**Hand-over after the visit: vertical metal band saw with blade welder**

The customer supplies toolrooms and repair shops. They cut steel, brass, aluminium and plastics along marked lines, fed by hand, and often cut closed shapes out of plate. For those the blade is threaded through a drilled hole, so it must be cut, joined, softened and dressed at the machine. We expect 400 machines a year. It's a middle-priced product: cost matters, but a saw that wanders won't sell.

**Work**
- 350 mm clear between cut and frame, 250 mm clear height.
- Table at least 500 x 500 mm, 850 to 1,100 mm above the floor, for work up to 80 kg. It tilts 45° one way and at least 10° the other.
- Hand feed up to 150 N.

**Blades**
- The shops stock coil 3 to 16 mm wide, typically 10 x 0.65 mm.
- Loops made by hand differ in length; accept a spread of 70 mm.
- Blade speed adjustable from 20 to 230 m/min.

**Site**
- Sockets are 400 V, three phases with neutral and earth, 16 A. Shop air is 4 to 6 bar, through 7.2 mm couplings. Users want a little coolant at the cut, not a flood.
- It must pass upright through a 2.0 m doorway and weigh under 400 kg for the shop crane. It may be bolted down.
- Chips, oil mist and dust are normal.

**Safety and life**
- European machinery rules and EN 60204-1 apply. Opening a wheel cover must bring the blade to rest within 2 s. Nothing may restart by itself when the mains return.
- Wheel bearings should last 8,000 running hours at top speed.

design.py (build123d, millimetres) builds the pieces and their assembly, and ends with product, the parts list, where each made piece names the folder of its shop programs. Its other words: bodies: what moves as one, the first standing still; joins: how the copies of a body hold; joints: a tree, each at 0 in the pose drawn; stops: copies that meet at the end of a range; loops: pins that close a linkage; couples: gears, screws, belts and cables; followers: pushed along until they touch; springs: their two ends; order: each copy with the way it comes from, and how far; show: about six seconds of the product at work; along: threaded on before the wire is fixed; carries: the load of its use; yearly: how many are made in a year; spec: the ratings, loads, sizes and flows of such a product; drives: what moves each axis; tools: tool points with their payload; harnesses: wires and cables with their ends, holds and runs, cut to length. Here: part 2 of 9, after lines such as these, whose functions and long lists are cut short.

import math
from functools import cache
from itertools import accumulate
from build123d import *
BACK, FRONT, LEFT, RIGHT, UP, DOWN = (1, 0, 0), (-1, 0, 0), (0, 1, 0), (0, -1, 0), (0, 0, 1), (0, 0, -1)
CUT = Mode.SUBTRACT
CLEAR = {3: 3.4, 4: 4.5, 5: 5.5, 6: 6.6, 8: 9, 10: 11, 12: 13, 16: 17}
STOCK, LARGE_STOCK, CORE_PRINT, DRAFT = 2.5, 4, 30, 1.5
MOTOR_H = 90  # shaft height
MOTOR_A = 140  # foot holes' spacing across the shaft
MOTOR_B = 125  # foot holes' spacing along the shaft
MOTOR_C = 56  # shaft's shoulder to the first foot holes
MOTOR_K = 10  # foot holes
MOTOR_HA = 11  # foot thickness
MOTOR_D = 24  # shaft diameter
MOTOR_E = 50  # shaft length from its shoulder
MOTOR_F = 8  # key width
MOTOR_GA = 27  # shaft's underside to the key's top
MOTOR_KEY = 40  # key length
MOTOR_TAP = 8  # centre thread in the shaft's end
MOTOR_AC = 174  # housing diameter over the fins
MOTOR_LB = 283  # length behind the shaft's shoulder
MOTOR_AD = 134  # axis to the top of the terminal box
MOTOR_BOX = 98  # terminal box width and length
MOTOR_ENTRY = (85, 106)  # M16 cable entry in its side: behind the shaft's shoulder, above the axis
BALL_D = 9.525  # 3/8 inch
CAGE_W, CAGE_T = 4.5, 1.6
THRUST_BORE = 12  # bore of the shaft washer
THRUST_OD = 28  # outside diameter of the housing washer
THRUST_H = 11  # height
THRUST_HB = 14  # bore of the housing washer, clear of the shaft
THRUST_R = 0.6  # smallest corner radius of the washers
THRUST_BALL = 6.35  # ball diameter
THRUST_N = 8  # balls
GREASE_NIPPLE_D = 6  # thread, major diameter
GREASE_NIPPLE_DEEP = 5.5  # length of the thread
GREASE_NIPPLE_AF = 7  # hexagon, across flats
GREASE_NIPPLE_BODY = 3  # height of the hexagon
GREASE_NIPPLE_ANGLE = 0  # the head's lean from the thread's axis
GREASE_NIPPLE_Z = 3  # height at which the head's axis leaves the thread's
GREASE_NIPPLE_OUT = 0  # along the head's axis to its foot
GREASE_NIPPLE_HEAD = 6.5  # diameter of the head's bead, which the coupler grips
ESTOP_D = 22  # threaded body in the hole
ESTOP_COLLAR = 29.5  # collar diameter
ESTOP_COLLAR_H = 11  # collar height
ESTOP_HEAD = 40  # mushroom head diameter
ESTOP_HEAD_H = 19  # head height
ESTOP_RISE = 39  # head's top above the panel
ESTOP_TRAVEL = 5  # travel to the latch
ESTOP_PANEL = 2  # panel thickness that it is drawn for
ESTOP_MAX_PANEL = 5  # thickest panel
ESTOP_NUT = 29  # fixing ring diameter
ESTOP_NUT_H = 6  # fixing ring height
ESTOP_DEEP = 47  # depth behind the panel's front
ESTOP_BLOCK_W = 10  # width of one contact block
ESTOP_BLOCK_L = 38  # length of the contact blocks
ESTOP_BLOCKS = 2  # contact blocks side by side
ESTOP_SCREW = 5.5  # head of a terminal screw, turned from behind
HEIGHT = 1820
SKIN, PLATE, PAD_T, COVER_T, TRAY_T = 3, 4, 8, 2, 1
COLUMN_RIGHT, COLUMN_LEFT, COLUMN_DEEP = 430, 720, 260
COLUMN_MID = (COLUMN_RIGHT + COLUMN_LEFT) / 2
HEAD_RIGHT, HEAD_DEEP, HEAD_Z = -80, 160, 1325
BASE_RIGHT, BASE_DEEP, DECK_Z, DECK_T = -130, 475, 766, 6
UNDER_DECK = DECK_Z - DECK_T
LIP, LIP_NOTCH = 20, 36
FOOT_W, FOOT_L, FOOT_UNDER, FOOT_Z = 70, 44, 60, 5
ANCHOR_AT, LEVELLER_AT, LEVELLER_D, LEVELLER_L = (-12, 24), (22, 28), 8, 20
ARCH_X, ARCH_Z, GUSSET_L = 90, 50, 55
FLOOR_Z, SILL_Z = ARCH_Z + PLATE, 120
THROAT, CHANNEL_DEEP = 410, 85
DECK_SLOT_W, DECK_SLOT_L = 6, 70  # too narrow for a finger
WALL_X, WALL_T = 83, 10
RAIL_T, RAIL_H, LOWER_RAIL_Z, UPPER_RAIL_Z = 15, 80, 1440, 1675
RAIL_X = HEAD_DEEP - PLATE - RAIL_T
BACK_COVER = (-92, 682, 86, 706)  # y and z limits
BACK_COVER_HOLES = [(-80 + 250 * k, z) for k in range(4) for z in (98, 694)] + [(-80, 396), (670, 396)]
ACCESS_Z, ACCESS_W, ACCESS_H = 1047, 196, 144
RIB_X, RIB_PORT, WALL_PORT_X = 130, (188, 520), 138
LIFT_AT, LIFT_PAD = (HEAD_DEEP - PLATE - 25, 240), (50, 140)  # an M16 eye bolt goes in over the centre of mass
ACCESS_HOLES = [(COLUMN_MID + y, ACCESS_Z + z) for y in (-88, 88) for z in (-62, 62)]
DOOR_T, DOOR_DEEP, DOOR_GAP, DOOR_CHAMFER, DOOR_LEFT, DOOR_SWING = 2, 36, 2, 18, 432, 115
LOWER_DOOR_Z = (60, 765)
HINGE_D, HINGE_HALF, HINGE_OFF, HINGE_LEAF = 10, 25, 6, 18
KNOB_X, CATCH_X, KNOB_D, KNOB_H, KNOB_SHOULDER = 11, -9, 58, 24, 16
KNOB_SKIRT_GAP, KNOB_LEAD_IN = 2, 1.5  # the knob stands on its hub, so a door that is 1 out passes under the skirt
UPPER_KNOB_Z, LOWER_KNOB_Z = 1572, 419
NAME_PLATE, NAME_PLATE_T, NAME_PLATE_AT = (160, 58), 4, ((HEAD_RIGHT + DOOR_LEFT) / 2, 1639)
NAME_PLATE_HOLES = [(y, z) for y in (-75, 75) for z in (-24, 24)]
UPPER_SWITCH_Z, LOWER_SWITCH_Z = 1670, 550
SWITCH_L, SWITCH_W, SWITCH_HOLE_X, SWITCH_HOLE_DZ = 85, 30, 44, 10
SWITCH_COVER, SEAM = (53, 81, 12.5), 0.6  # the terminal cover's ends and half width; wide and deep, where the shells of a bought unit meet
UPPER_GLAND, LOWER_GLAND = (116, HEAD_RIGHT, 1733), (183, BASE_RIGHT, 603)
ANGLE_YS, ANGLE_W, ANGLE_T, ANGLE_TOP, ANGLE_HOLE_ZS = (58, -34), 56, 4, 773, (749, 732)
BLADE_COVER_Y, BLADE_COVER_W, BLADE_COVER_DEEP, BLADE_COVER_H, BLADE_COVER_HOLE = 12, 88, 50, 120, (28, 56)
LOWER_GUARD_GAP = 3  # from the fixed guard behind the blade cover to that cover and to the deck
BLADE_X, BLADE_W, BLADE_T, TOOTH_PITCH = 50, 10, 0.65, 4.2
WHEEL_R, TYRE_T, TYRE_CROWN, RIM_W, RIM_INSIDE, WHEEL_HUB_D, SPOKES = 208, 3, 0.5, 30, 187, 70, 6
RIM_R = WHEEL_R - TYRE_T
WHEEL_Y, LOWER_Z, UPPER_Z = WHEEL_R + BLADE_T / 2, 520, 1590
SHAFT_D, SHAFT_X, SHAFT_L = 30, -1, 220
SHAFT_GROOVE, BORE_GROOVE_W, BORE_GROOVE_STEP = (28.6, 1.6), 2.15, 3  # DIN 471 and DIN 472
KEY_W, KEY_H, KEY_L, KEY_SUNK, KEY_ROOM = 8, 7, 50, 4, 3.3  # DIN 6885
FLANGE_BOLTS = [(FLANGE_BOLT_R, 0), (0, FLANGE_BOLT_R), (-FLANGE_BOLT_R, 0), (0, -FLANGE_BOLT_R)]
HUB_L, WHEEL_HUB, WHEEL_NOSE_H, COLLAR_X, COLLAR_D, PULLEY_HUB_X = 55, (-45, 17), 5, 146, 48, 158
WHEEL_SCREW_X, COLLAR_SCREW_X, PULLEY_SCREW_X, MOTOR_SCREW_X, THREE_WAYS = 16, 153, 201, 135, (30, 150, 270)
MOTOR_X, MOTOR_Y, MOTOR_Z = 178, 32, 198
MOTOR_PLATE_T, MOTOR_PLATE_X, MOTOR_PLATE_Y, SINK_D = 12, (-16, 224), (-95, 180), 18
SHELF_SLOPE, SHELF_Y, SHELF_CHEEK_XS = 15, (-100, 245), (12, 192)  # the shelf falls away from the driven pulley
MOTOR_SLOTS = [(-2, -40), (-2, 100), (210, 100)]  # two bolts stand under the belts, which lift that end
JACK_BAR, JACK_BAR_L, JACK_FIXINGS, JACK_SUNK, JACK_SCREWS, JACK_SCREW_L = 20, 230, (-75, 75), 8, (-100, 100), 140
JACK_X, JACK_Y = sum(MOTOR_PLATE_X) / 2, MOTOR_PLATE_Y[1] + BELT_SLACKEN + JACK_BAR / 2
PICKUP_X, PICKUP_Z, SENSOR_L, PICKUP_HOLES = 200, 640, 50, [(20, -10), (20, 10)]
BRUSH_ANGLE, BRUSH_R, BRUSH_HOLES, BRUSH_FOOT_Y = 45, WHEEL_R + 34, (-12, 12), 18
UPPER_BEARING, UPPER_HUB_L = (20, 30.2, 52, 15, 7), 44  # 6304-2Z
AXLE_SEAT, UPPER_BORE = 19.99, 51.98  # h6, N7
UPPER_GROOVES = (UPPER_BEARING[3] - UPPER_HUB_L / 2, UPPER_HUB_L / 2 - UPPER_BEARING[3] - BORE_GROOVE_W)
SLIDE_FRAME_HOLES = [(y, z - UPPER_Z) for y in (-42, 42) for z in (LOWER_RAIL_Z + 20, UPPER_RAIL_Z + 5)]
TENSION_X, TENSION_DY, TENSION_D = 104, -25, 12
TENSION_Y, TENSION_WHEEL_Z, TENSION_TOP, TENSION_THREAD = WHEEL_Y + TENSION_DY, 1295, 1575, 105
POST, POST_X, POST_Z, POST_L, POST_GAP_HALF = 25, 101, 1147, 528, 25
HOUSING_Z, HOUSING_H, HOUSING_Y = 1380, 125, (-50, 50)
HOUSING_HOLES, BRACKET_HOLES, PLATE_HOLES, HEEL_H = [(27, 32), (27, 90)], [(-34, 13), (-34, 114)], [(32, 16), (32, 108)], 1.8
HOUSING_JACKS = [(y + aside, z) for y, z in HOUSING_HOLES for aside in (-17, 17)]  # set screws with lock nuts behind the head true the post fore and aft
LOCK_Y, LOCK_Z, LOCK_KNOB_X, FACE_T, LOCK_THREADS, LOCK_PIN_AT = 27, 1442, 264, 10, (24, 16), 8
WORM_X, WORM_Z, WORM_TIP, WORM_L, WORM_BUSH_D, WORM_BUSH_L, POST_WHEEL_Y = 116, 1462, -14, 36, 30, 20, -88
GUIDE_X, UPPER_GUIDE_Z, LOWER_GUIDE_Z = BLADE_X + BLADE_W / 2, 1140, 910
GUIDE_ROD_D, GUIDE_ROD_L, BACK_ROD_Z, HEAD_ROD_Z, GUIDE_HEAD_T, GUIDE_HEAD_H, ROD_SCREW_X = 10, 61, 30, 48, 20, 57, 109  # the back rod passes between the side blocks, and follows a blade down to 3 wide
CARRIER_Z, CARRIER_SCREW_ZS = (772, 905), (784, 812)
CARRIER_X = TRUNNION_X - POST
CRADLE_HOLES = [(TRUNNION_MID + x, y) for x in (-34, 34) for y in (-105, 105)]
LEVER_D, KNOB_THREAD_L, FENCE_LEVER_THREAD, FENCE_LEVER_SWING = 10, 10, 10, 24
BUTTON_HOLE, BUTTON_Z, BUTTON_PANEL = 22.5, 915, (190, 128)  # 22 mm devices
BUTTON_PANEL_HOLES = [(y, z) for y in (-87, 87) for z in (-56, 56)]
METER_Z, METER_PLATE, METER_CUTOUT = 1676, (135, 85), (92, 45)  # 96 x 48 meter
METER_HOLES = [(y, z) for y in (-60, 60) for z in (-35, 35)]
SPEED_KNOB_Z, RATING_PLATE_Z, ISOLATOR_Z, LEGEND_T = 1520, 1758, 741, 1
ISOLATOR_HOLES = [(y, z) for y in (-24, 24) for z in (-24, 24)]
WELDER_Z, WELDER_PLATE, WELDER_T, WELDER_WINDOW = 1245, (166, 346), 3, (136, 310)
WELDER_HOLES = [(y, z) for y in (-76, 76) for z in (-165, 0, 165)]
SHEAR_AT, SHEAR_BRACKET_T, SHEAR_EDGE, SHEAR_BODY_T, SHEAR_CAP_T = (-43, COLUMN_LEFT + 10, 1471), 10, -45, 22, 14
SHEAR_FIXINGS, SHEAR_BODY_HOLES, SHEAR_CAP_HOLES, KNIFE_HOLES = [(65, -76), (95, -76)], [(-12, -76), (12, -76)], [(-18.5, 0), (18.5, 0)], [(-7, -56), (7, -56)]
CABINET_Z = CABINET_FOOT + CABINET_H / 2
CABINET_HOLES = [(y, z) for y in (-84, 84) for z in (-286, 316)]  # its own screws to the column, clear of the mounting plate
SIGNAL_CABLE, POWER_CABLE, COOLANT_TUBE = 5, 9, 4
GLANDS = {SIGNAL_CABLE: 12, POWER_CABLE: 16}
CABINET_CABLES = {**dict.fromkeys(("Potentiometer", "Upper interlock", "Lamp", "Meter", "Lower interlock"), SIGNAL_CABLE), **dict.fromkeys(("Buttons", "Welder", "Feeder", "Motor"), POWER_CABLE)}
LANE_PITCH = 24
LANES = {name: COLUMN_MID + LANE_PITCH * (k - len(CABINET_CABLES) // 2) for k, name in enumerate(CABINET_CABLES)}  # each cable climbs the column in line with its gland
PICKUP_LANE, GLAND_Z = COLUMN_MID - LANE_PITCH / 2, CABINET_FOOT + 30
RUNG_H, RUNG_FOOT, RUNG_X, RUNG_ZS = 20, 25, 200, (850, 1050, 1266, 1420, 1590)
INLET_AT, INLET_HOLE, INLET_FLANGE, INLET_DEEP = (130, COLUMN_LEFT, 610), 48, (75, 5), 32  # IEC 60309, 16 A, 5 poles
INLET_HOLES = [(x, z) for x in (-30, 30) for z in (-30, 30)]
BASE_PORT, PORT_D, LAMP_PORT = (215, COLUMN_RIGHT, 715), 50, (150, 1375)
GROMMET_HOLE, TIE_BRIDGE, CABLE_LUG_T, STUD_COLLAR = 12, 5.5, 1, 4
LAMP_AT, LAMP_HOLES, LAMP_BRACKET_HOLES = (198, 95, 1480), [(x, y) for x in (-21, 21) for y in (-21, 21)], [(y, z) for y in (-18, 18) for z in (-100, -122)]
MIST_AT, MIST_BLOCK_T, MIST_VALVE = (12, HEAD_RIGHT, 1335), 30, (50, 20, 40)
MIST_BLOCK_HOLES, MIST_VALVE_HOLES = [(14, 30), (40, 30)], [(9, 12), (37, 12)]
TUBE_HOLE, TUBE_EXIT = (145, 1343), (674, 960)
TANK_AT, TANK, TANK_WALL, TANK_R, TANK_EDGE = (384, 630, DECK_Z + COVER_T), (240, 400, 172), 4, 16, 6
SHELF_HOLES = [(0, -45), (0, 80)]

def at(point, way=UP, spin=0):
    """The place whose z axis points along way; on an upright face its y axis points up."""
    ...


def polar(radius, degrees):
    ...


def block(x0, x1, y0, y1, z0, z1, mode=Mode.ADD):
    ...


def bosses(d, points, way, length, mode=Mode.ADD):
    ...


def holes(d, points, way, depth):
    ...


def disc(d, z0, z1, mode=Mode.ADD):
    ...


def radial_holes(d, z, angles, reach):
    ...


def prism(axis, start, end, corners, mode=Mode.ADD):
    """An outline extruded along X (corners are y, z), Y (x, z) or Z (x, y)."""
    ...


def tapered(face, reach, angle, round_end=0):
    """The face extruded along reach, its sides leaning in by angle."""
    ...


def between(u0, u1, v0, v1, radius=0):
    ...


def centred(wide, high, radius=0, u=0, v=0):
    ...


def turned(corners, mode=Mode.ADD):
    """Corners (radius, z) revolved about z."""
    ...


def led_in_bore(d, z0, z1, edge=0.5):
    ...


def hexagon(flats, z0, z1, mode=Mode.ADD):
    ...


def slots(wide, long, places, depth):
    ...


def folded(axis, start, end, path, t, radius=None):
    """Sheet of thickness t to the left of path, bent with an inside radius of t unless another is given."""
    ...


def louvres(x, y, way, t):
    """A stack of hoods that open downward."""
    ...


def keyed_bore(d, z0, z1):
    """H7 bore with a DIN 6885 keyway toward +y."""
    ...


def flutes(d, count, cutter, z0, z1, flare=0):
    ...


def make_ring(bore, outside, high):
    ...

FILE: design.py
@cache
def make_caged_balls(bearing):
    bore, _, outside, wide, count = bearing
    pitch_r = (bore + outside) / 4
    with BuildPart() as balls:
        turned(centred(CAGE_W, CAGE_T, 0, pitch_r, wide / 2))
        with Locations((0, 0, wide / 2)), PolarLocations(pitch_r, count):
            Sphere(BALL_D / 2)
    return balls.part


@cache
def make_pin(d, length):
    with BuildPart() as pin:
        disc(d, 0, length)
        chamfer(pin.edges().filter_by(GeomType.CIRCLE), 0.1 * d)
    return pin.part


@cache
def make_circlip(bore, outside, thick):
    with BuildPart() as clip:
        add(make_ring(bore, outside, thick))
        block(-0.1 * bore, 0.1 * bore, -outside, 0, 0, thick, CUT)
    return clip.part


def make_key():
    with BuildPart() as key:
        with BuildSketch():
            SlotOverall(KEY_L, KEY_W)
        extrude(amount=KEY_H)
    return key.part


def make_grease_nipple():
    lean = math.radians(GREASE_NIPPLE_ANGLE)
    along = (math.sin(lean), 0, math.cos(lean))
    with BuildPart() as nipple:
        Cylinder(GREASE_NIPPLE_D / 2, GREASE_NIPPLE_DEEP, align=(Align.CENTER, Align.CENTER, Align.MAX))
        chamfer(nipple.edges().group_by(Axis.Z)[0], 0.6)
        with BuildSketch():
            RegularPolygon(GREASE_NIPPLE_AF / 2, 6, major_radius=False, rotation=30)  # a flat faces +x
        extrude(amount=GREASE_NIPPLE_BODY)
        with BuildSketch(Plane(origin=(0, 0, GREASE_NIPPLE_Z), x_dir=(along[2], 0, -along[0]), z_dir=(0, -1, 0))):  # half the head
            f = GREASE_NIPPLE_OUT
            Polygon((0, 0), (3, 0), (3, f), (2.45, f + 1.4), (2.45, f + 2.8), (GREASE_NIPPLE_HEAD / 2, f + 3.8), (GREASE_NIPPLE_HEAD / 2, f + 4.9), (1.6, f + 7.5), (0, f + 7.5), align=None)
        revolve(axis=Axis((0, 0, GREASE_NIPPLE_Z), along))
        with Locations(Plane(origin=(0, 0, GREASE_NIPPLE_Z), x_dir=(along[2], 0, -along[0]), z_dir=along).offset(GREASE_NIPPLE_OUT + 7.5)):
            Cylinder(1, 1, mode=Mode.SUBTRACT)
            with Locations((0, 0, -0.9)):
                Sphere(0.9)  # the ball that closes it
        with Locations((0, 0, -GREASE_NIPPLE_DEEP)):
            Cylinder(1.25, GREASE_NIPPLE_DEEP + GREASE_NIPPLE_Z, align=(Align.CENTER, Align.CENTER, Align.MIN), mode=Mode.SUBTRACT)
    return nipple.part


@cache
def make_gland(d, cable):
    flats, dome, high = {12: (15, 16.8, 22), 16: (19, 21.3, 25)}[d]
    with BuildPart() as gland:
        turned([(0, -8), (d / 2, -8), (d / 2, 5.5), (dome / 2, 5.5), (dome / 2, high, 4), (0, high)])
        hexagon(flats, 0, 3.5)
        Hole(cable / 2)
    return gland.part


@cache
def make_grommet(panel, hole=GROMMET_HOLE):
    neck, bore = hole / 2, hole / 2 - 2.5
    with BuildPart() as grommet:
        turned([(bore, -2, 0.8), (neck + 2, -2, 1.5), (neck + 2, 0), (neck, 0), (neck, panel), (neck + 1, panel), (neck - 0.5, panel + 2.5), (bore, panel + 2.5, 0.8)])
    return grommet.part


@cache
def make_taper_knob(d, outside, length):
    with BuildPart() as knob:
        turned([(0, 0), (0.35 * outside, 0), (0.52 * outside, length, 0.2 * outside), (0, length)])
        disc(d, 0, KNOB_THREAD_L, CUT)
    return knob.part


# Catalogue units
def motor_helper(part):
    return part.moved(Plane(origin=(0, 0, MOTOR_H), x_dir=(0, 1, 0), z_dir=(1, 0, 0)).location)  # drawn upright, then laid on its feet


def make_motor_housing():
    front, back = -0.14 * MOTOR_AC, -MOTOR_LB + 0.4 * MOTOR_AC  # the finned part
    with BuildPart() as housing:
        with Locations((0, 0, front)):
            Cylinder(MOTOR_AC * 0.44, front - back, align=(Align.CENTER, Align.CENTER, Align.MAX))
            Cylinder(MOTOR_AC * 0.48, MOTOR_AC * 0.12, align=(Align.CENTER, Align.CENTER, Align.MAX))  # front shield
            Cylinder(MOTOR_AC * 0.46, MOTOR_AC * 0.09, align=(Align.CENTER, Align.CENTER, Align.MIN))
            Cylinder(MOTOR_AC * 0.2, -front - 1, align=(Align.CENTER, Align.CENTER, Align.MIN))  # bearing seat
        long = MOTOR_B + 3 * MOTOR_K
        with Locations((0, -MOTOR_H, -MOTOR_C - MOTOR_B / 2)):
            with Locations((MOTOR_A / 2 + 1.4 * MOTOR_K, 0, 0)):
                Box(MOTOR_A / 2 + 1.4 * MOTOR_K - 0.26 * MOTOR_AC, MOTOR_HA, long, align=(Align.MAX, Align.MIN, Align.CENTER))  # feet
            with Locations((-MOTOR_A / 2 - 1.4 * MOTOR_K, 0, 0)):
                Box(MOTOR_A / 2 + 1.4 * MOTOR_K - 0.26 * MOTOR_AC, MOTOR_HA, long, align=(Align.MIN, Align.MIN, Align.CENTER))
            with Locations((0.3 * MOTOR_AC, 0, 0), (-0.3 * MOTOR_AC, 0, 0)):
                Box(0.08 * MOTOR_AC, MOTOR_H - 0.25 * MOTOR_AC, long, align=(Align.CENTER, Align.MIN, Align.CENTER))
        with Locations(*[Location((x, -MOTOR_H, z), (90, 0, 0)) for x in (-MOTOR_A / 2, MOTOR_A / 2) for z in (-MOTOR_C, -MOTOR_C - MOTOR_B)]):
            Cylinder(MOTOR_K / 2, 3 * MOTOR_HA, mode=Mode.SUBTRACT)
        with Locations((0, MOTOR_AD - 1, front - MOTOR_BOX * 0.62)):
            Box(MOTOR_BOX, MOTOR_AD - MOTOR_AC * 0.4, MOTOR_BOX, align=(Align.CENTER, Align.MAX, Align.CENTER))  # terminal box
        with Locations((0, MOTOR_AD - 4, front - MOTOR_BOX * 0.62)):
            Box(MOTOR_BOX + 4, 8, MOTOR_BOX + 4)  # its lid
            with GridLocations(MOTOR_BOX - 10, 0.1, 2, 1):
                with Locations((0, 4, MOTOR_BOX / 2 - 5), (0, 4, 5 - MOTOR_BOX / 2)):
                    Box(6, 2, 6, mode=Mode.SUBTRACT)  # screws, sunk
        holes(GLANDS[POWER_CABLE], [(-MOTOR_BOX / 2, MOTOR_ENTRY[1], -MOTOR_ENTRY[0])], BACK, 10)
        Cylinder(MOTOR_D / 2 + 0.1, 3 * MOTOR_LB, mode=Mode.SUBTRACT)
        with Locations((0, 0, (front + back) / 2)):
            Cylinder(0.22 * MOTOR_AC + 0.5, (front - back) / 2 + 6, mode=Mode.SUBTRACT)  # the rotor's room
        with BuildSketch(Plane.XY.offset(front)):
            with PolarLocations(MOTOR_AC * 0.45, 36):
                Rectangle(MOTOR_AC * 0.1, MOTOR_AC * 0.018)
        extrude(amount=back - front)  # cooling fins
    return motor_helper(housing.part)


def make_motor_cowl():
    with BuildPart() as cowl:
        with Locations((0, 0, -MOTOR_LB)):
            Cylinder(MOTOR_AC / 2, MOTOR_AC * 0.4, align=(Align.CENTER, Align.CENTER, Align.MIN))
        fillet(cowl.edges().group_by(Axis.Z)[0], MOTOR_AC * 0.05)
        with Locations((0, 0, 3 - MOTOR_LB)):
            Cylinder(MOTOR_AC * 0.47, MOTOR_AC, align=(Align.CENTER, Align.CENTER, Align.MIN), mode=Mode.SUBTRACT)
        with BuildSketch(Plane.XY.offset(-MOTOR_LB)):
            for k in (0.36, 0.3, 0.24, 0.18, 0.12):
                Circle(MOTOR_AC * (k + 0.018))
                Circle(MOTOR_AC * (k - 0.018), mode=Mode.SUBTRACT)
            with PolarLocations(0, 3):
                Rectangle(MOTOR_AC, MOTOR_AC * 0.04, mode=Mode.SUBTRACT)  # spokes
        extrude(amount=4, mode=Mode.SUBTRACT)  # air grille
    return motor_helper(cowl.part)


def make_motor_shaft():
    with BuildPart() as shaft:
        with Locations((0, 0, MOTOR_E)):
            Cylinder(MOTOR_D / 2, MOTOR_E + MOTOR_LB - 0.1 * MOTOR_AC, align=(Align.CENTER, Align.CENTER, Align.MAX))
        chamfer(shaft.edges().group_by(Axis.Z)[-1], MOTOR_D * 0.05)
        with Locations((0, MOTOR_GA - MOTOR_D / 2, MOTOR_E / 2)):
            Box(MOTOR_F, MOTOR_D / 2, MOTOR_KEY, align=(Align.CENTER, Align.MAX, Align.CENTER))  # key
        with Locations((0, 0, MOTOR_E)):
            Cylinder(MOTOR_TAP / 2, 4 * MOTOR_TAP, mode=Mode.SUBTRACT)
        with Locations((0, 0, 0.13 * MOTOR_AC - MOTOR_LB / 2)):
            Cylinder(0.22 * MOTOR_AC, MOTOR_LB / 2 - 0.27 * MOTOR_AC)  # rotor
        with Locations((0, 0, -MOTOR_LB + 0.2 * MOTOR_AC)):
            Cylinder(MOTOR_AC * 0.1, MOTOR_AC * 0.16)  # fan
            with PolarLocations(MOTOR_AC * 0.22, 7):
                Box(MOTOR_AC * 0.28, 3, MOTOR_AC * 0.16)
    return motor_helper(shaft.part)


def thrust_helper(bore, outside):
    with BuildPart() as washer:
        Cylinder(outside / 2, (THRUST_H - 0.55 * THRUST_BALL) / 2, align=(Align.CENTER, Align.CENTER, Align.MIN))
        Cylinder(bore / 2, THRUST_H, mode=Mode.SUBTRACT)
        fillet(washer.edges().filter_by(GeomType.CIRCLE).group_by(Axis.Z)[0], THRUST_R)
        with Locations((0, 0, THRUST_H / 2 + 0.02 * THRUST_BALL - 0.02)):
            Torus((THRUST_BORE + THRUST_OD) / 4, 0.52 * THRUST_BALL, mode=Mode.SUBTRACT)  # the groove that the balls run in
    return washer.part


def make_thrust_housing_washer():
    return thrust_helper(THRUST_HB, THRUST_OD)


def make_thrust_balls():
    with BuildPart() as balls:
        Cylinder((THRUST_BORE + THRUST_OD) / 4 + 0.58 * THRUST_BALL, 0.35 * THRUST_BALL)  # the cage
        Cylinder((THRUST_BORE + THRUST_OD) / 4 - 0.58 * THRUST_BALL, THRUST_H, mode=Mode.SUBTRACT)
        with PolarLocations((THRUST_BORE + THRUST_OD) / 4, THRUST_N):
            Sphere(THRUST_BALL / 2)
    return Pos(0, 0, THRUST_H / 2) * balls.part


def make_thrust_shaft_washer():
    return Location((0, 0, THRUST_H), (180, 0, 0)) * thrust_helper(THRUST_BORE, THRUST_OD - 0.2)


def make_estop_body():
    with BuildPart() as body:
        Cylinder(ESTOP_COLLAR / 2, ESTOP_COLLAR_H, align=(Align.CENTER, Align.CENTER, Align.MIN))
        fillet(body.edges().group_by(Axis.Z)[-1], 1.2)
        Cylinder(ESTOP_D / 2, ESTOP_MAX_PANEL + ESTOP_NUT_H + 2, rotation=(180, 0, 0), align=(Align.CENTER, Align.CENTER, Align.MIN))
        with Locations((0, 0, ESTOP_COLLAR_H)):
            Cylinder(0.41 * ESTOP_D + 0.15, 2 * ESTOP_TRAVEL + 2, mode=Mode.SUBTRACT)  # the head's stem slides here
    return body.part


def make_estop_head():
    with BuildPart() as head:
        with Locations((0, 0, ESTOP_RISE - ESTOP_HEAD_H / 2)):
            Cylinder(ESTOP_HEAD / 2, ESTOP_HEAD_H)
        fillet(head.edges().group_by(Axis.Z)[-1], 0.5 * ESTOP_HEAD_H)
        fillet(head.edges().group_by(Axis.Z)[0], 1.5)
        with Locations((0, 0, ESTOP_COLLAR_H - 0.8)):
            Cylinder(0.41 * ESTOP_D, ESTOP_RISE - ESTOP_COLLAR_H - 2, align=(Align.CENTER, Align.CENTER, Align.MIN))
        with BuildSketch(Plane.XY.offset(ESTOP_RISE)):  # arrows that show the way to turn
            for angle in (0, 120, 240):
                SlotArc(CenterArc((0, 0), 0.19 * ESTOP_HEAD, angle, 60), 0.035 * ESTOP_HEAD)
                with Locations(Location(polar(0.19 * ESTOP_HEAD, angle), angle + 30)):
                    RegularPolygon(0.07 * ESTOP_HEAD, 3)
        extrude(amount=-0.7, mode=Mode.SUBTRACT)
    return head.part


def make_estop_nut():
    with BuildPart() as nut:
        with Locations((0, 0, -ESTOP_PANEL - ESTOP_NUT_H / 2)):
            Cylinder(ESTOP_NUT / 2, ESTOP_NUT_H)
            with PolarLocations(ESTOP_NUT / 2, 12):
                Cylinder(0.05 * ESTOP_NUT, ESTOP_NUT_H, mode=Mode.SUBTRACT)
            Cylinder(ESTOP_D / 2, ESTOP_NUT_H, mode=Mode.SUBTRACT)
    return nut.part


def make_estop_contacts():
    top = -ESTOP_MAX_PANEL - ESTOP_NUT_H - 2
    with BuildPart() as contacts:
        with Locations((0, 0, top - 3)):
            Box(ESTOP_COLLAR, ESTOP_COLLAR, 6)  # coupling on the body's end
        fillet(contacts.edges().filter_by(Axis.Z), 2)
        with Locations((0, 0, (top - 6 - ESTOP_DEEP) / 2)):
            with GridLocations(ESTOP_BLOCK_W, 0, ESTOP_BLOCKS, 1):
                Box(ESTOP_BLOCK_W - 0.3, ESTOP_BLOCK_L, ESTOP_DEEP + top - 6)
        with GridLocations(ESTOP_BLOCK_W, ESTOP_BLOCK_L, ESTOP_BLOCKS, 2):
            with Locations((0, 0, 8 - ESTOP_DEEP)):
                Box(4.5, 12, 4.5, mode=Mode.SUBTRACT)  # the wire goes in at the block's end
        with GridLocations(ESTOP_BLOCK_W, ESTOP_BLOCK_L - 10, ESTOP_BLOCKS, 2):
            with Locations((0, 0, -ESTOP_DEEP)):
                Cylinder(ESTOP_SCREW / 2 + 0.5, 6, mode=Mode.SUBTRACT)
            with Locations((0, 0, 2.2 - ESTOP_DEEP)):
                Cylinder(ESTOP_SCREW / 2, 2.4)  # terminal screw, sunk
            with Locations((0, 0, 1 - ESTOP_DEEP)):
                Box(ESTOP_SCREW, 1, 1.6, mode=Mode.SUBTRACT)
    return contacts.part


# Frame
def on_column(z, spots=((0, 0),), x=0):
    """Points on the column's front, given from its middle at height z."""
    return [(x, COLUMN_MID + dy, z + dz) for dy, dz in spots]


def door_fitting_holes(side, knob_z, switch_z, gland):
    holes(6, [(KNOB_X, side, knob_z)], LEFT, SKIN)
    holes(4, [(SWITCH_HOLE_X, side, switch_z + dz) for dz in (-SWITCH_HOLE_DZ, SWITCH_HOLE_DZ)], LEFT, SKIN)
    holes(12.2, [gland], LEFT, SKIN)


def make_column_shell():
    with BuildPart() as shell:
        folded("Z", FOOT_Z, HEIGHT, [(BASE_DEEP, COLUMN_LEFT), (0, COLUMN_LEFT), (0, COLUMN_RIGHT)], SKIN)
        block(COLUMN_DEEP, BASE_DEEP, COLUMN_RIGHT, COLUMN_LEFT, DECK_Z, HEIGHT, CUT)
        block(ARCH_X, BASE_DEEP - ARCH_X, COLUMN_RIGHT, COLUMN_LEFT, 0, ARCH_Z, CUT)
        for size, z in ((WELDER_WINDOW, WELDER_Z), ((156, 104), BUTTON_Z), ((106, 56), METER_Z)):  # windows behind the panels
            prism("X", 0, SKIN, centred(*size, 0, COLUMN_MID, z), CUT)
        holes(5, on_column(WELDER_Z, WELDER_HOLES) + on_column(BUTTON_Z, BUTTON_PANEL_HOLES) + on_column(METER_Z, METER_HOLES), BACK, SKIN)
        holes(CLEAR[4], on_column(ISOLATOR_Z, ISOLATOR_HOLES), BACK, SKIN)
        holes(12, on_column(ISOLATOR_Z), BACK, SKIN)
        holes(CLEAR[8], on_column(SPEED_KNOB_Z), BACK, SKIN)
        holes(CLEAR[8], [(SHEAR_AT[0] + x, COLUMN_LEFT, SHEAR_AT[2] + z) for x, z in SHEAR_FIXINGS], RIGHT, SKIN)
        holes(INLET_HOLE, [INLET_AT], RIGHT, SKIN)
        holes(5, [Vector(INLET_AT) + (x, 0, z) for x, z in INLET_HOLES], RIGHT, SKIN)
        louvres(0, COLUMN_MID, FRONT, SKIN)
    return shell.part


def make_shear_pad():
    with BuildPart() as pad:  # takes the shear's screws inside the column
        prism("Y", -PAD_T, 0, between(52, 108, -91, -61, 3))
        holes(8, [(x, 0, z) for x, z in SHEAR_FIXINGS], RIGHT, PAD_T)
    return pad.part


def make_column_wall():
    with BuildPart() as wall:
        block(SKIN, COLUMN_DEEP, COLUMN_RIGHT, COLUMN_RIGHT + PLATE, FLOOR_Z, HEIGHT)
        holes(GROMMET_HOLE, [(WALL_PORT_X, COLUMN_RIGHT, z) for z in (TUBE_HOLE[1], LAMP_PORT[1], UPPER_GLAND[2])], LEFT, PLATE)  # tube and cables from the head
        holes(PORT_D, [BASE_PORT], LEFT, PLATE)  # cables from the motor chamber
    return wall.part


def make_column_back():
    inside = COLUMN_DEEP - PLATE
    with BuildPart() as back:
        block(inside, COLUMN_DEEP, COLUMN_RIGHT + PLATE, COLUMN_LEFT - SKIN, UNDER_DECK, HEIGHT)
        prism("X", inside, COLUMN_DEEP, centred(ACCESS_W - 40, ACCESS_H - 40, 8, COLUMN_MID, ACCESS_Z), CUT)
        holes(5, [(inside, y, z) for y, z in ACCESS_HOLES], BACK, PLATE)
        holes(6, on_column(CABINET_Z, CABINET_HOLES, inside), BACK, PLATE)
        for name, d in CABINET_CABLES.items():
            holes(GLANDS[d], [(inside, LANES[name], GLAND_Z)], BACK, PLATE)
        holes(GROMMET_HOLE, [(inside, *TUBE_EXIT)], BACK, PLATE)
    return back.part


def make_column_cap():
    with BuildPart() as cap:
        left = COLUMN_LEFT - SKIN
        prism("Z", HEIGHT - PLATE, HEIGHT, [(SKIN, COLUMN_RIGHT + PLATE), (COLUMN_DEEP - PLATE, COLUMN_RIGHT + PLATE), (COLUMN_DEEP - PLATE, left), (SKIN, left, SKIN)])
    return cap.part


def make_column_rib():
    with BuildPart() as rib:  # takes the thrust of the head's floor
        block(RIB_X, COLUMN_DEEP - PLATE, COLUMN_RIGHT + PLATE, COLUMN_LEFT - SKIN, HEAD_Z - PLATE, HEAD_Z)
        prism("Z", HEAD_Z - PLATE, HEAD_Z, centred(56, 120, 12, *RIB_PORT), CUT)
    return rib.part


@cache
def make_cable_rung():
    right, left = COLUMN_RIGHT + PLATE - COLUMN_MID, COLUMN_LEFT - SKIN - COLUMN_MID
    with BuildPart() as rung:  # a tie passes through the slots on both sides of its cable
        folded("Y", -RUNG_H / 2, RUNG_H / 2, [(right, RUNG_FOOT), (right, 0), (left, 0), (left, RUNG_FOOT)], COVER_T)
        slots(4, 8, [place * Rot(0, 0, 90) for place in GridLocations(LANE_PITCH / 2, 0, 2 * len(LANES), 1).locations], COVER_T)
    return rung.part


def make_head_back():
    with BuildPart() as back:
        block(HEAD_DEEP - PLATE, HEAD_DEEP, HEAD_RIGHT + SKIN, COLUMN_RIGHT, HEAD_Z + SKIN, HEIGHT - SKIN)
        holes(22, [(HEAD_DEEP, LOCK_Y, LOCK_Z)], FRONT, PLATE)
        holes(CLEAR[12], [(HEAD_DEEP, WHEEL_Y, LOWER_RAIL_Z)] + [(HEAD_DEEP, WHEEL_Y + y, UPPER_Z + z) for y, z in SLIDE_FRAME_HOLES], FRONT, PLATE)  # tracking screw, and the tips of the slide frame's screws
        holes(10, [(HEAD_DEEP, y, HOUSING_Z + z) for y, z in HOUSING_JACKS], FRONT, PLATE)
        holes(6, [(HEAD_DEEP, LAMP_AT[1] + y, LAMP_AT[2] + z) for y, z in LAMP_BRACKET_HOLES], FRONT, PLATE)
        holes(GROMMET_HOLE, [(HEAD_DEEP, *LAMP_PORT)], FRONT, PLATE)  # lamp cable
    return back.part


def side_lip_notch():
    block(0, 2 * SKIN + 0.5, HEAD_RIGHT, HEAD_RIGHT + LIP + 0.5, HEAD_Z, HEIGHT, CUT)


def make_head_roof():
    with BuildPart() as roof:
        folded("Y", HEAD_RIGHT + SKIN, COLUMN_RIGHT, [(HEAD_DEEP, HEIGHT), (0, HEIGHT), (0, HEIGHT - LIP)], SKIN)
        side_lip_notch()
        holes(CLEAR[16], [(*LIFT_AT, HEIGHT)], DOWN, SKIN)
    return roof.part


def make_lifting_pad():
    with BuildPart() as pad:
        prism("Z", -RAIL_T, 0, centred(*LIFT_PAD))
        Hole(8)
    return pad.part


def make_head_floor():
    with BuildPart() as floor:
        folded("Y", HEAD_RIGHT + SKIN, COLUMN_RIGHT, [(0, HEAD_Z + LIP), (0, HEAD_Z), (HEAD_DEEP, HEAD_Z)], SKIN)
        side_lip_notch()
        prism("Z", HEAD_Z, HEAD_Z + LIP, between(-10, POST_X + POST + 6, -POST_GAP_HALF, POST_GAP_HALF, 5), CUT)  # close round post, guard and guide
        block(0, CHANNEL_DEEP - COVER_T, THROAT + COVER_T, COLUMN_RIGHT, HEAD_Z, HEAD_Z + LIP, CUT)  # rising blade
        holes(22, [(TENSION_X, TENSION_Y, HEAD_Z)], UP, SKIN)  # the tension screw swings as the wheel is tilted
    return floor.part


def make_head_side():
    with BuildPart() as side:
        folded("Z", HEAD_Z, HEIGHT, [(0, HEAD_RIGHT + LIP), (0, HEAD_RIGHT), (HEAD_DEEP, HEAD_RIGHT)], SKIN)
        block(0, SKIN, HEAD_RIGHT + 2 * SKIN, HEAD_RIGHT + LIP, UPPER_KNOB_Z - LIP_NOTCH / 2, UPPER_KNOB_Z + LIP_NOTCH / 2, CUT)  # a spanner reaches the knob's nut
        door_fitting_holes(HEAD_RIGHT, UPPER_KNOB_Z, UPPER_SWITCH_Z, UPPER_GLAND)
        holes(50, [(WORM_X, HEAD_RIGHT, WORM_Z)], LEFT, SKIN)
        holes(5, [(MIST_AT[0] + x, HEAD_RIGHT, MIST_AT[2] + z) for x, z in MIST_BLOCK_HOLES], LEFT, SKIN)
        holes(GROMMET_HOLE, [(TUBE_HOLE[0], HEAD_RIGHT, TUBE_HOLE[1])], LEFT, SKIN)
    return side.part


def head_rail(z):
    block(RAIL_X, RAIL_X + RAIL_T, HEAD_RIGHT + SKIN, COLUMN_RIGHT, z - RAIL_H / 2, z + RAIL_H / 2)
    holes(10, [(RAIL_X, WHEEL_Y + y, UPPER_Z + dz) for y, dz in SLIDE_FRAME_HOLES if abs(UPPER_Z + dz - z) < RAIL_H / 2], BACK, RAIL_T)


def make_upper_rail():
    with BuildPart() as rail:
        head_rail(UPPER_RAIL_Z)
    return rail.part


def make_lower_rail():
    with BuildPart() as rail:
        head_rail(LOWER_RAIL_Z)
        holes(10, [(RAIL_X, WHEEL_Y, LOWER_RAIL_Z)], BACK, RAIL_T)  # tracking screw
        holes(8, [(RAIL_X, y, HOUSING_Z + z) for y, z in HOUSING_HOLES + HOUSING_JACKS], BACK, RAIL_T)
        holes(22, [(RAIL_X, LOCK_Y, LOCK_Z)], BACK, RAIL_T)
    return rail.part


def make_blade_channel():
    with BuildPart() as channel:  # the blade goes in through the gap beside the column
        folded("Z", DECK_Z, HEAD_Z, [(0, COLUMN_RIGHT - 5), (0, THROAT), (CHANNEL_DEEP, THROAT), (CHANNEL_DEEP, COLUMN_RIGHT)], COVER_T)
    return channel.part


def make_deck():
    left, gap_x, gap_y = COLUMN_LEFT - SKIN, CHANNEL_DEEP - COVER_T, THROAT + COVER_T
    with BuildPart() as deck:
        prism("Z", UNDER_DECK, DECK_Z, [(0, BASE_RIGHT, 2 * SKIN), (BASE_DEEP, BASE_RIGHT), (BASE_DEEP, left), (COLUMN_DEEP, left),
                                        (COLUMN_DEEP, COLUMN_RIGHT), (gap_x, COLUMN_RIGHT), (gap_x, gap_y), (0, gap_y)])
        slots(DECK_SLOT_W, 2 * DECK_SLOT_L, [at((0, 0, UNDER_DECK))], DECK_T)  # falling blade
        holes(CLEAR[8], [(x, y, DECK_Z) for x, y in CRADLE_HOLES], DOWN, DECK_T)
        holes(6, [(TANK_AT[0] + x, TANK_AT[1] + y, DECK_Z) for x, y in SHELF_HOLES], DOWN, DECK_T)
        holes(5, [(PICKUP_X + x, WHEEL_Y + y, DECK_Z) for x, y in PICKUP_HOLES], DOWN, DECK_T)
    return deck.part


def make_deck_lip():
    with BuildPart() as lip:
        block(0, SKIN, DECK_SLOT_W / 2, THROAT, UNDER_DECK - LIP, UNDER_DECK)
    return lip.part


def make_base_side():
    with BuildPart() as side:
        folded("Z", FOOT_Z, UNDER_DECK, [(0, BASE_RIGHT + LIP), (0, BASE_RIGHT), (BASE_DEEP, BASE_RIGHT)], SKIN)
        block(ARCH_X, BASE_DEEP - ARCH_X, BASE_RIGHT, 0, 0, ARCH_Z, CUT)
        door_fitting_holes(BASE_RIGHT, LOWER_KNOB_Z, LOWER_SWITCH_Z, LOWER_GLAND)
        louvres(BASE_DEEP / 2, BASE_RIGHT, RIGHT, SKIN)
    return side.part


def make_base_sill():
    with BuildPart() as sill:
        block(0, SKIN, BASE_RIGHT + LIP, COLUMN_RIGHT, FOOT_Z, SILL_Z)
    return sill.part


def make_base_back():
    y0, y1, z0, z1 = BACK_COVER
    lap = 22
    with BuildPart() as back:
        block(BASE_DEEP - SKIN, BASE_DEEP, BASE_RIGHT + SKIN, COLUMN_LEFT - SKIN, FOOT_Z, UNDER_DECK)
        prism("X", BASE_DEEP - SKIN, BASE_DEEP, between(y0 + lap, y1 - lap, z0 + lap, z1 - lap, 10), CUT)
        holes(6, [(BASE_DEEP, y, z) for y, z in BACK_COVER_HOLES], FRONT, SKIN)
    return back.part


def make_base_floor():
    with BuildPart() as floor:
        prism("Z", ARCH_Z, FLOOR_Z, between(SKIN, BASE_DEEP - SKIN, BASE_RIGHT + SKIN, COLUMN_LEFT - SKIN, SKIN + 1))
    return floor.part

def brush_place():
    """On the bearing wall, its y axis pointing away from the lower wheel's axis."""
    return at((WALL_X, WHEEL_Y, LOWER_Z), FRONT, BRUSH_ANGLE) * Pos(0, BRUSH_R, 0)


def make_bearing_wall():
    with BuildPart() as wall:
        block(WALL_X, WALL_X + WALL_T, BASE_RIGHT + SKIN, COLUMN_RIGHT, FLOOR_Z, UNDER_DECK)
        holes(84, [(WALL_X, WHEEL_Y, LOWER_Z)], BACK, WALL_T)
        holes(10, [(WALL_X, WHEEL_Y + y, LOWER_Z + z) for y, z in FLANGE_BOLTS], BACK, WALL_T)
        holes(6, [(brush_place() * Pos(x, BRUSH_FOOT_Y, 0)).position for x in BRUSH_HOLES], BACK, WALL_T)
    return wall.part


def shelf_place():
    """On the motor shelf, square under the shoulder of the motor's shaft."""
    return Pos(MOTOR_X, MOTOR_Y, MOTOR_Z) * Rot(SHELF_SLOPE, 0, 0) * Pos(0, 0, -MOTOR_H - MOTOR_PLATE_T)


def make_motor_shelf():
    with BuildPart() as shelf:
        prism("Z", -PAD_T, 0, between(*MOTOR_PLATE_X, *SHELF_Y, 4))
        holes(8, [(x, y, 0) for x, y in MOTOR_SLOTS] + [(JACK_X + x, JACK_Y, 0) for x in JACK_FIXINGS], DOWN, PAD_T)
    return shelf.part


@cache
def make_shelf_cheek():
    low, high = [(shelf_place() * Pos(0, y, -PAD_T)).position for y in SHELF_Y]
    with BuildPart() as cheek:
        prism("X", 0, PLATE, [(low.Y, FLOOR_Z), (high.Y, FLOOR_Z), (high.Y, high.Z), (low.Y, low.Z)])
    return cheek.part


def make_foot():
    with BuildPart() as foot:  # a corner of the frame stands on it; the plain hole takes an M12 floor anchor
        prism("Z", -FOOT_Z / 2, FOOT_Z / 2, between(-FOOT_W / 2, FOOT_W / 2, -FOOT_UNDER, FOOT_L, 3))
        with Locations(ANCHOR_AT):
            Hole(CLEAR[12] / 2)
        with Locations(LEVELLER_AT):
            Hole(LEVELLER_D / 2)
    return foot.part


def make_foot_gusset():
    with BuildPart() as gusset:
        block(-SKIN / 2, SKIN / 2, -GUSSET_L / 2, GUSSET_L / 2, 0, ARCH_Z - FOOT_Z)
    return gusset.part


def make_back_cover():
    with BuildPart() as cover:
        prism("X", 0, COVER_T, between(*BACK_COVER))
        holes(CLEAR[6], [(0, y, z) for y, z in BACK_COVER_HOLES], BACK, COVER_T)
        louvres(COVER_T, MOTOR_Y, BACK, COVER_T)  # behind the motor's fan
    return cover.part


def make_access_cover():
    with BuildPart() as cover:
        prism("X", 0, COVER_T, centred(ACCESS_W, ACCESS_H, 3))
        holes(CLEAR[5], [(0, y - COLUMN_MID, z - ACCESS_Z) for y, z in ACCESS_HOLES], BACK, COVER_T)
    return cover.part


def make_chip_tray():
    half_x, half_y, high, t = 36, 240, 60, TRAY_T
    with BuildPart() as tray:
        folded("Y", 2.5 * t - half_y, half_y - 2.5 * t, [(-half_x, high), (-half_x, 0), (half_x, 0), (half_x, high)], t)
        folded("X", 2.5 * t - half_x, half_x - 2.5 * t, [(-half_y, high), (-half_y, 0), (half_y, 0), (half_y, high)], t)
    return tray.part


# Doors
def door_skin(side, z0, z1, knob_z, switch_z):
    folded("Z", z0, z1, [(-DOOR_GAP, DOOR_LEFT), (-DOOR_DEEP, DOOR_LEFT), (-DOOR_DEEP, side + DOOR_CHAMFER), (DOOR_CHAMFER - DOOR_DEEP, side), (-DOOR_GAP, side)], DOOR_T)
    holes(CLEAR[6], [(CATCH_X, side, knob_z)], LEFT, DOOR_T)
    holes(4, [(CATCH_X, side, switch_z + dz) for dz in (-SWITCH_HOLE_DZ, SWITCH_HOLE_DZ)], LEFT, DOOR_T)


def door_cap(side):
    front, right, left = DOOR_T - DOOR_DEEP, side + DOOR_T, DOOR_LEFT - DOOR_T
    corner = DOOR_CHAMFER - DOOR_T * (2 - math.sqrt(2))
    prism("Z", 0, DOOR_T, [(-DOOR_GAP, left), (front, left, DOOR_T), (front, right + corner, DOOR_T), (front + corner, right, DOOR_T), (-DOOR_GAP, right)])


def make_upper_door():
    with BuildPart() as door:
        door_skin(HEAD_RIGHT, HEAD_Z, HEIGHT, UPPER_KNOB_Z, UPPER_SWITCH_Z)
        holes(3, [(-DOOR_DEEP, NAME_PLATE_AT[0] + y, NAME_PLATE_AT[1] + z) for y, z in NAME_PLATE_HOLES], BACK, DOOR_T)
    return door.part


def make_lower_door():
    with BuildPart() as door:
        door_skin(BASE_RIGHT, *LOWER_DOOR_Z, LOWER_KNOB_Z, LOWER_SWITCH_Z)
        holes(CLEAR[5], [(-DOOR_DEEP, y, z) for y in ANGLE_YS for z in ANGLE_HOLE_ZS], BACK, DOOR_T)
    return door.part


def name_plate_blank():
    with BuildPart() as blank:
        prism("Z", 0, NAME_PLATE_T, centred(*NAME_PLATE, 4))
        holes(CLEAR[3], [(x, y, 0) for x, y in NAME_PLATE_HOLES], UP, NAME_PLATE_T)
    return blank.part


def make_name_plate():
    wide, high = NAME_PLATE
    with BuildPart() as plate:
        add(name_plate_blank())
        prism("Z", NAME_PLATE_T - 1, NAME_PLATE_T, centred(wide - 14, high - 14, 6), CUT)
    return plate.part


def make_upper_door_cap():
    with BuildPart() as cap:
        door_cap(HEAD_RIGHT)
    return cap.part


def make_lower_door_cap():
    with BuildPart() as cap:
        door_cap(BASE_RIGHT)
    return cap.part


@cache
def make_hinge_pin_half(hand):
    with BuildPart() as half:  # the back of its leaf faces +x
        turned([(0, -HINGE_HALF), (HINGE_D / 2, -HINGE_HALF, 2), (HINGE_D / 2, 0), (2.95, 0), (2.95, 15), (0, 15)])
        block(3.5, HINGE_OFF, hand * 0.5, hand * HINGE_LEAF, 2.5 - HINGE_HALF, -0.5)
    return half.part


@cache
def make_hinge_socket_half(hand):
    with BuildPart() as half:
        turned([(3, 0), (HINGE_D / 2, 0), (HINGE_D / 2, HINGE_HALF, 2), (0, HINGE_HALF), (0, 16), (3, 16)])
        block(3.5, HINGE_OFF, -hand * 0.5, -hand * HINGE_LEAF, 0.5, HINGE_HALF - 2.5)
    return half.part


def door_knob_outside():
    radius, seat = KNOB_D / 2, KNOB_SHOULDER - 0.6
    with BuildPart() as outside:
        turned([(0, 0), (6.8, 0), (7, KNOB_SKIRT_GAP), (radius - KNOB_LEAD_IN, KNOB_SKIRT_GAP), (radius, KNOB_SKIRT_GAP + KNOB_LEAD_IN),
                (radius - 0.9, KNOB_H, 4), (19, KNOB_H), (17, KNOB_H - 2), (7.2, KNOB_H - 2), (7, seat), (0, seat)])
        flutes(KNOB_D, 12, 10, 10, KNOB_H, flare=0.4)
    return outside.part


@cache
def make_door_knob():
    reach, wall = KNOB_X - CATCH_X, 3
    top, step = KNOB_H - wall, KNOB_SHOULDER - 0.6 - wall
    with BuildPart() as knob:
        add(door_knob_outside())
        turned([(7, KNOB_SKIRT_GAP), (reach + 5.4, KNOB_SKIRT_GAP), (reach + 5, top, 2), (20, top), (18, top - 2), (9.8, top - 2, 1), (9.6, step, 1), (7.2, step, 1)], CUT)  # the skirt closes behind the door's catch screw
        turned([(0, 0), (4.25, 0), (4.1, KNOB_SHOULDER), (0, KNOB_SHOULDER)], CUT)
        prism("X", reach, KNOB_D, [(-7.5, 0), (7.5, 0), (7, 8.5, 1), (-7, 8.5, 1)], CUT)  # this gap lets the catch screw out
    return knob.part


@cache
def make_door_switch():
    half, (near, far, wide) = SWITCH_W / 2, SWITCH_COVER
    with BuildPart() as switch:
        prism("Y", -half, half, [(1, 0), (SWITCH_L, 0), (SWITCH_L, SWITCH_W, 3), (50, SWITCH_W), (50, 24), (38, 24), (38, SWITCH_W), (1, SWITCH_W, 3)])
        block(1, 26, -6.5, 6.5, half - 2.5, half + 2.5, CUT)
        holes(CLEAR[4], [(SWITCH_HOLE_X, y, 0) for y in (-SWITCH_HOLE_DZ, SWITCH_HOLE_DZ)], UP, SWITCH_W)
        block(38, 50, -5, 5, 24, SWITCH_W)
        holes(12, [(SWITCH_L, 0, half)], FRONT, 10)
        prism("Z", SWITCH_W - SEAM, SWITCH_W, between(near, far, -wide, wide, 2), CUT)  # terminal cover
        prism("Z", SWITCH_W - SEAM, SWITCH_W, between(near + SEAM, far - SEAM, SEAM - wide, wide - SEAM, 2 - SEAM))
        for d, heads in ((4, [(7, y, SWITCH_W) for y in (-12, 12)]), (7, [((near + far) / 2, 0, SWITCH_W)])):  # sunk screw heads of head and cover
            holes(d + 2 * SEAM, heads, DOWN, 2)
            bosses(d, heads, DOWN, 2)
            for x, y, z in heads:
                block(x - SEAM / 2, x + SEAM / 2, y - (d + SEAM) / 2, y + (d + SEAM) / 2, z - 1, z, CUT)
    return switch.part


@cache
def make_switch_tongue():
    half = SWITCH_W / 2
    with BuildPart() as tongue:
        prism("Z", 0, 2, between(CATCH_X - 6, CATCH_X + 7, -half - 1, half + 1, 2))
        block(CATCH_X - 4, CATCH_X + 7, -5.5, 5.5, 2, half + 1.5)
        block(CATCH_X, 22, -5.5, 5.5, half - 1.5, half + 1.5)
        holes(CLEAR[4], [(CATCH_X, y, 0) for y in (-SWITCH_HOLE_DZ, SWITCH_HOLE_DZ)], UP, 2)
    return tongue.part


def cover_angle(hand):
    front = -DOOR_DEEP - ANGLE_T
    with BuildPart() as angle:
        folded("Y", -ANGLE_W / 2, ANGLE_W / 2, [(BLADE_COVER_DEEP, 0), (front, 0), (front, -49)], ANGLE_T)
        holes(CLEAR[5], [(front, 0, z - ANGLE_TOP) for z in ANGLE_HOLE_ZS], BACK, ANGLE_T)
        holes(6, [(BLADE_COVER_HOLE[0], hand * (BLADE_COVER_Y + BLADE_COVER_HOLE[1] - ANGLE_YS[0]), 0)], DOWN, ANGLE_T)
    return angle.part


def make_left_cover_angle():
    return cover_angle(1)


def make_right_cover_angle():
    return cover_angle(-1)


def make_blade_cover():
    half, t = BLADE_COVER_W / 2, COVER_T
    with BuildPart() as cover:
        folded("X", 10, BLADE_COVER_DEEP, [(half - t, 20), (half - t, 0), (half + 22, 0)], t)
        holes(CLEAR[6], [(*BLADE_COVER_HOLE, 0)], UP, t)
        mirror(about=Plane.XZ)
        folded("Z", 2.5 * t, BLADE_COVER_H, [(BLADE_COVER_DEEP, half), (0, half), (0, -half), (BLADE_COVER_DEEP, -half)], t)
        fillet(cover.edges().filter_by(Axis.Y).group_by(Axis.Z)[-1].group_by(Axis.X)[-1], 8)
    return cover.part


def make_lower_blade_guard():
    front, right, left, top = BLADE_COVER_DEEP + LOWER_GUARD_GAP, BLADE_COVER_Y - BLADE_COVER_W / 2, BLADE_COVER_Y + BLADE_COVER_W / 2, ANGLE_TOP + BLADE_COVER_H
    with BuildPart() as guard:  # on the guide carrier; with the door's blade cover it boxes in the blade and the lower guide
        folded("Z", DECK_Z + LOWER_GUARD_GAP, top, [(front, right), (CARRIER_X, right), (CARRIER_X, left), (front, left)], COVER_T)
        holes(CLEAR[10], [(CARRIER_X, 0, z) for z in CARRIER_SCREW_ZS], FRONT, COVER_T)
        holes(GUIDE_ROD_D + 3, [(CARRIER_X, 0, LOWER_GUIDE_Z - z) for z in (BACK_ROD_Z, HEAD_ROD_Z)], FRONT, COVER_T)
    return guard.part


# Wheels and blade
def cast_windows(windows, above, below):
    """They open out both ways from the parting, in which their sketch lies."""
    add([tapered(face, Vector(0, 0, reach), -2 * DRAFT) for face in windows.faces() for reach in (above, -below)], mode=CUT)


def spoke_windows(radius, root_half, tip_half, corner, parting=0):
    with BuildSketch(Plane.XY.offset(parting)) as windows:
        Circle(radius)
        with PolarLocations(0, SPOKES, start_angle=90):
            Polygon((0, -root_half), (radius + 2, -tip_half), (radius + 2, tip_half), (0, root_half), align=None, mode=CUT)
        fillet(windows.vertices(), corner)
    cast_windows(windows.sketch, RIM_W / 2, RIM_W / 2)


@cache
def spoke_rib():
    quarter = [(11, 3.5, 0), (6, 3.5, 4), (4, 11.5, 2)]
    half = [(y, -z, radius) for y, z, radius in quarter[::-1]] + quarter
    with BuildPart() as rib:
        prism("X", 28, RIM_INSIDE + 4, half + [(-y, -z, radius) for y, z, radius in half])
    return rib.part


def wheel_casting(hub_front, hub_back, bore):
    """Both band wheels, parted in their middle plane z = 0."""
    rim, half, web, hub, cored = RIM_R + LARGE_STOCK, RIM_W / 2 + LARGE_STOCK, 4, WHEEL_HUB_D / 2, bore / 2 - LARGE_STOCK
    front, back = hub_front - LARGE_STOCK, hub_back + LARGE_STOCK
    rib = spoke_rib()
    with BuildPart() as casting:
        turned([(cored, front), (hub, front, 2), (hub + 1, -web, 4), (RIM_INSIDE, -web, 4), (RIM_INSIDE + 2.5, -half), (rim - 0.5, -half), (rim, 0),
                (rim - 0.5, half), (RIM_INSIDE + 2.5, half), (RIM_INSIDE, web, 4), (hub + 1, web, 4), (hub, back, 2), (cored, back)])
        spoke_windows(RIM_INSIDE - 8, 26, 13, 14)
        with PolarLocations(0, SPOKES, start_angle=90):
            add(rib)
    return casting.part


def true_up(rim, half, hub_front, hub_back):
    """Turn a cast wheel's rim, and face its hub."""
    turned([(0, hub_front), (rim / 2, hub_front), (rim / 2, -half), (rim - 0.5, -half), (rim, 0.5 - half), (rim, half - 0.5), (rim - 0.5, half), (rim / 2, half), (rim / 2, hub_back), (0, hub_back)], Mode.INTERSECT)


def make_upper_wheel():
    half, seat = UPPER_HUB_L / 2, UPPER_BEARING[2]
    with BuildPart() as wheel:
        add(wheel_casting(-half, half, seat))
        true_up(RIM_R, RIM_W / 2, -half, half)
        led_in_bore(UPPER_BORE, -half, half)  # housing seats 6304
        holes(seat + BORE_GROOVE_STEP, [(0, 0, z) for z in UPPER_GROOVES], UP, BORE_GROOVE_W)  # DIN 472
    return wheel.part


def make_lower_wheel():
    front, back = WHEEL_HUB
    with BuildPart() as wheel:
        add(wheel_casting(front, back, SHAFT_D))
        true_up(RIM_R, RIM_W / 2, front, back)
        turned(between(19.5, WHEEL_HUB_D, back - WHEEL_NOSE_H, back), CUT)  # the nose bears on the inner ring only
        keyed_bore(SHAFT_D, front, back)
        radial_holes(10, WHEEL_SCREW_X - BLADE_X, THREE_WAYS, 40)
    return wheel.part


@cache
def make_tyre():
    edge = WHEEL_R - TYRE_CROWN
    with BuildPart() as tyre:  # crowned, so that the blade runs to its middle
        with BuildSketch(Plane.XZ):
            with BuildLine():
                Polyline((edge, 0), (RIM_R, 0), (RIM_R, RIM_W), (edge, RIM_W))
                ThreePointArc((edge, RIM_W), (WHEEL_R, RIM_W / 2), (edge, 0))
            make_face()
        revolve(axis=Axis.Z)
    return tyre.part


def make_blade():
    span, gullet, land = UPPER_Z - LOWER_Z, 1.6, 0.3
    on_run, on_wheel = round(span / TOOTH_PITCH), round(math.pi * WHEEL_R / TOOTH_PITCH)
    half_loop = [Pos(0, 0, k * span / on_run) for k in range(on_run)] + [Pos(0, 0, span) * Rot(-180 * k / on_wheel, 0, 0) for k in range(on_wheel)]
    with BuildPart() as gap:
        prism("Y", -WHEEL_R - 2, 2 - WHEEL_R, [(-1, land), (0, land), (gullet, TOOTH_PITCH), (-1, TOOTH_PITCH)])
    with BuildPart() as blade:
        with BuildSketch(Plane.YZ):
            with Locations((0, span / 2)):
                SlotCenterToCenter(span, 2 * (WHEEL_R + BLADE_T), rotation=90)
                SlotCenterToCenter(span, 2 * WHEEL_R, rotation=90, mode=CUT)
        extrude(amount=BLADE_W)
        with Locations(Location(), Pos(0, 0, span) * Rot(180, 0, 0)), Locations(*half_loop):
            add(gap.part, mode=CUT)
    return blade.part
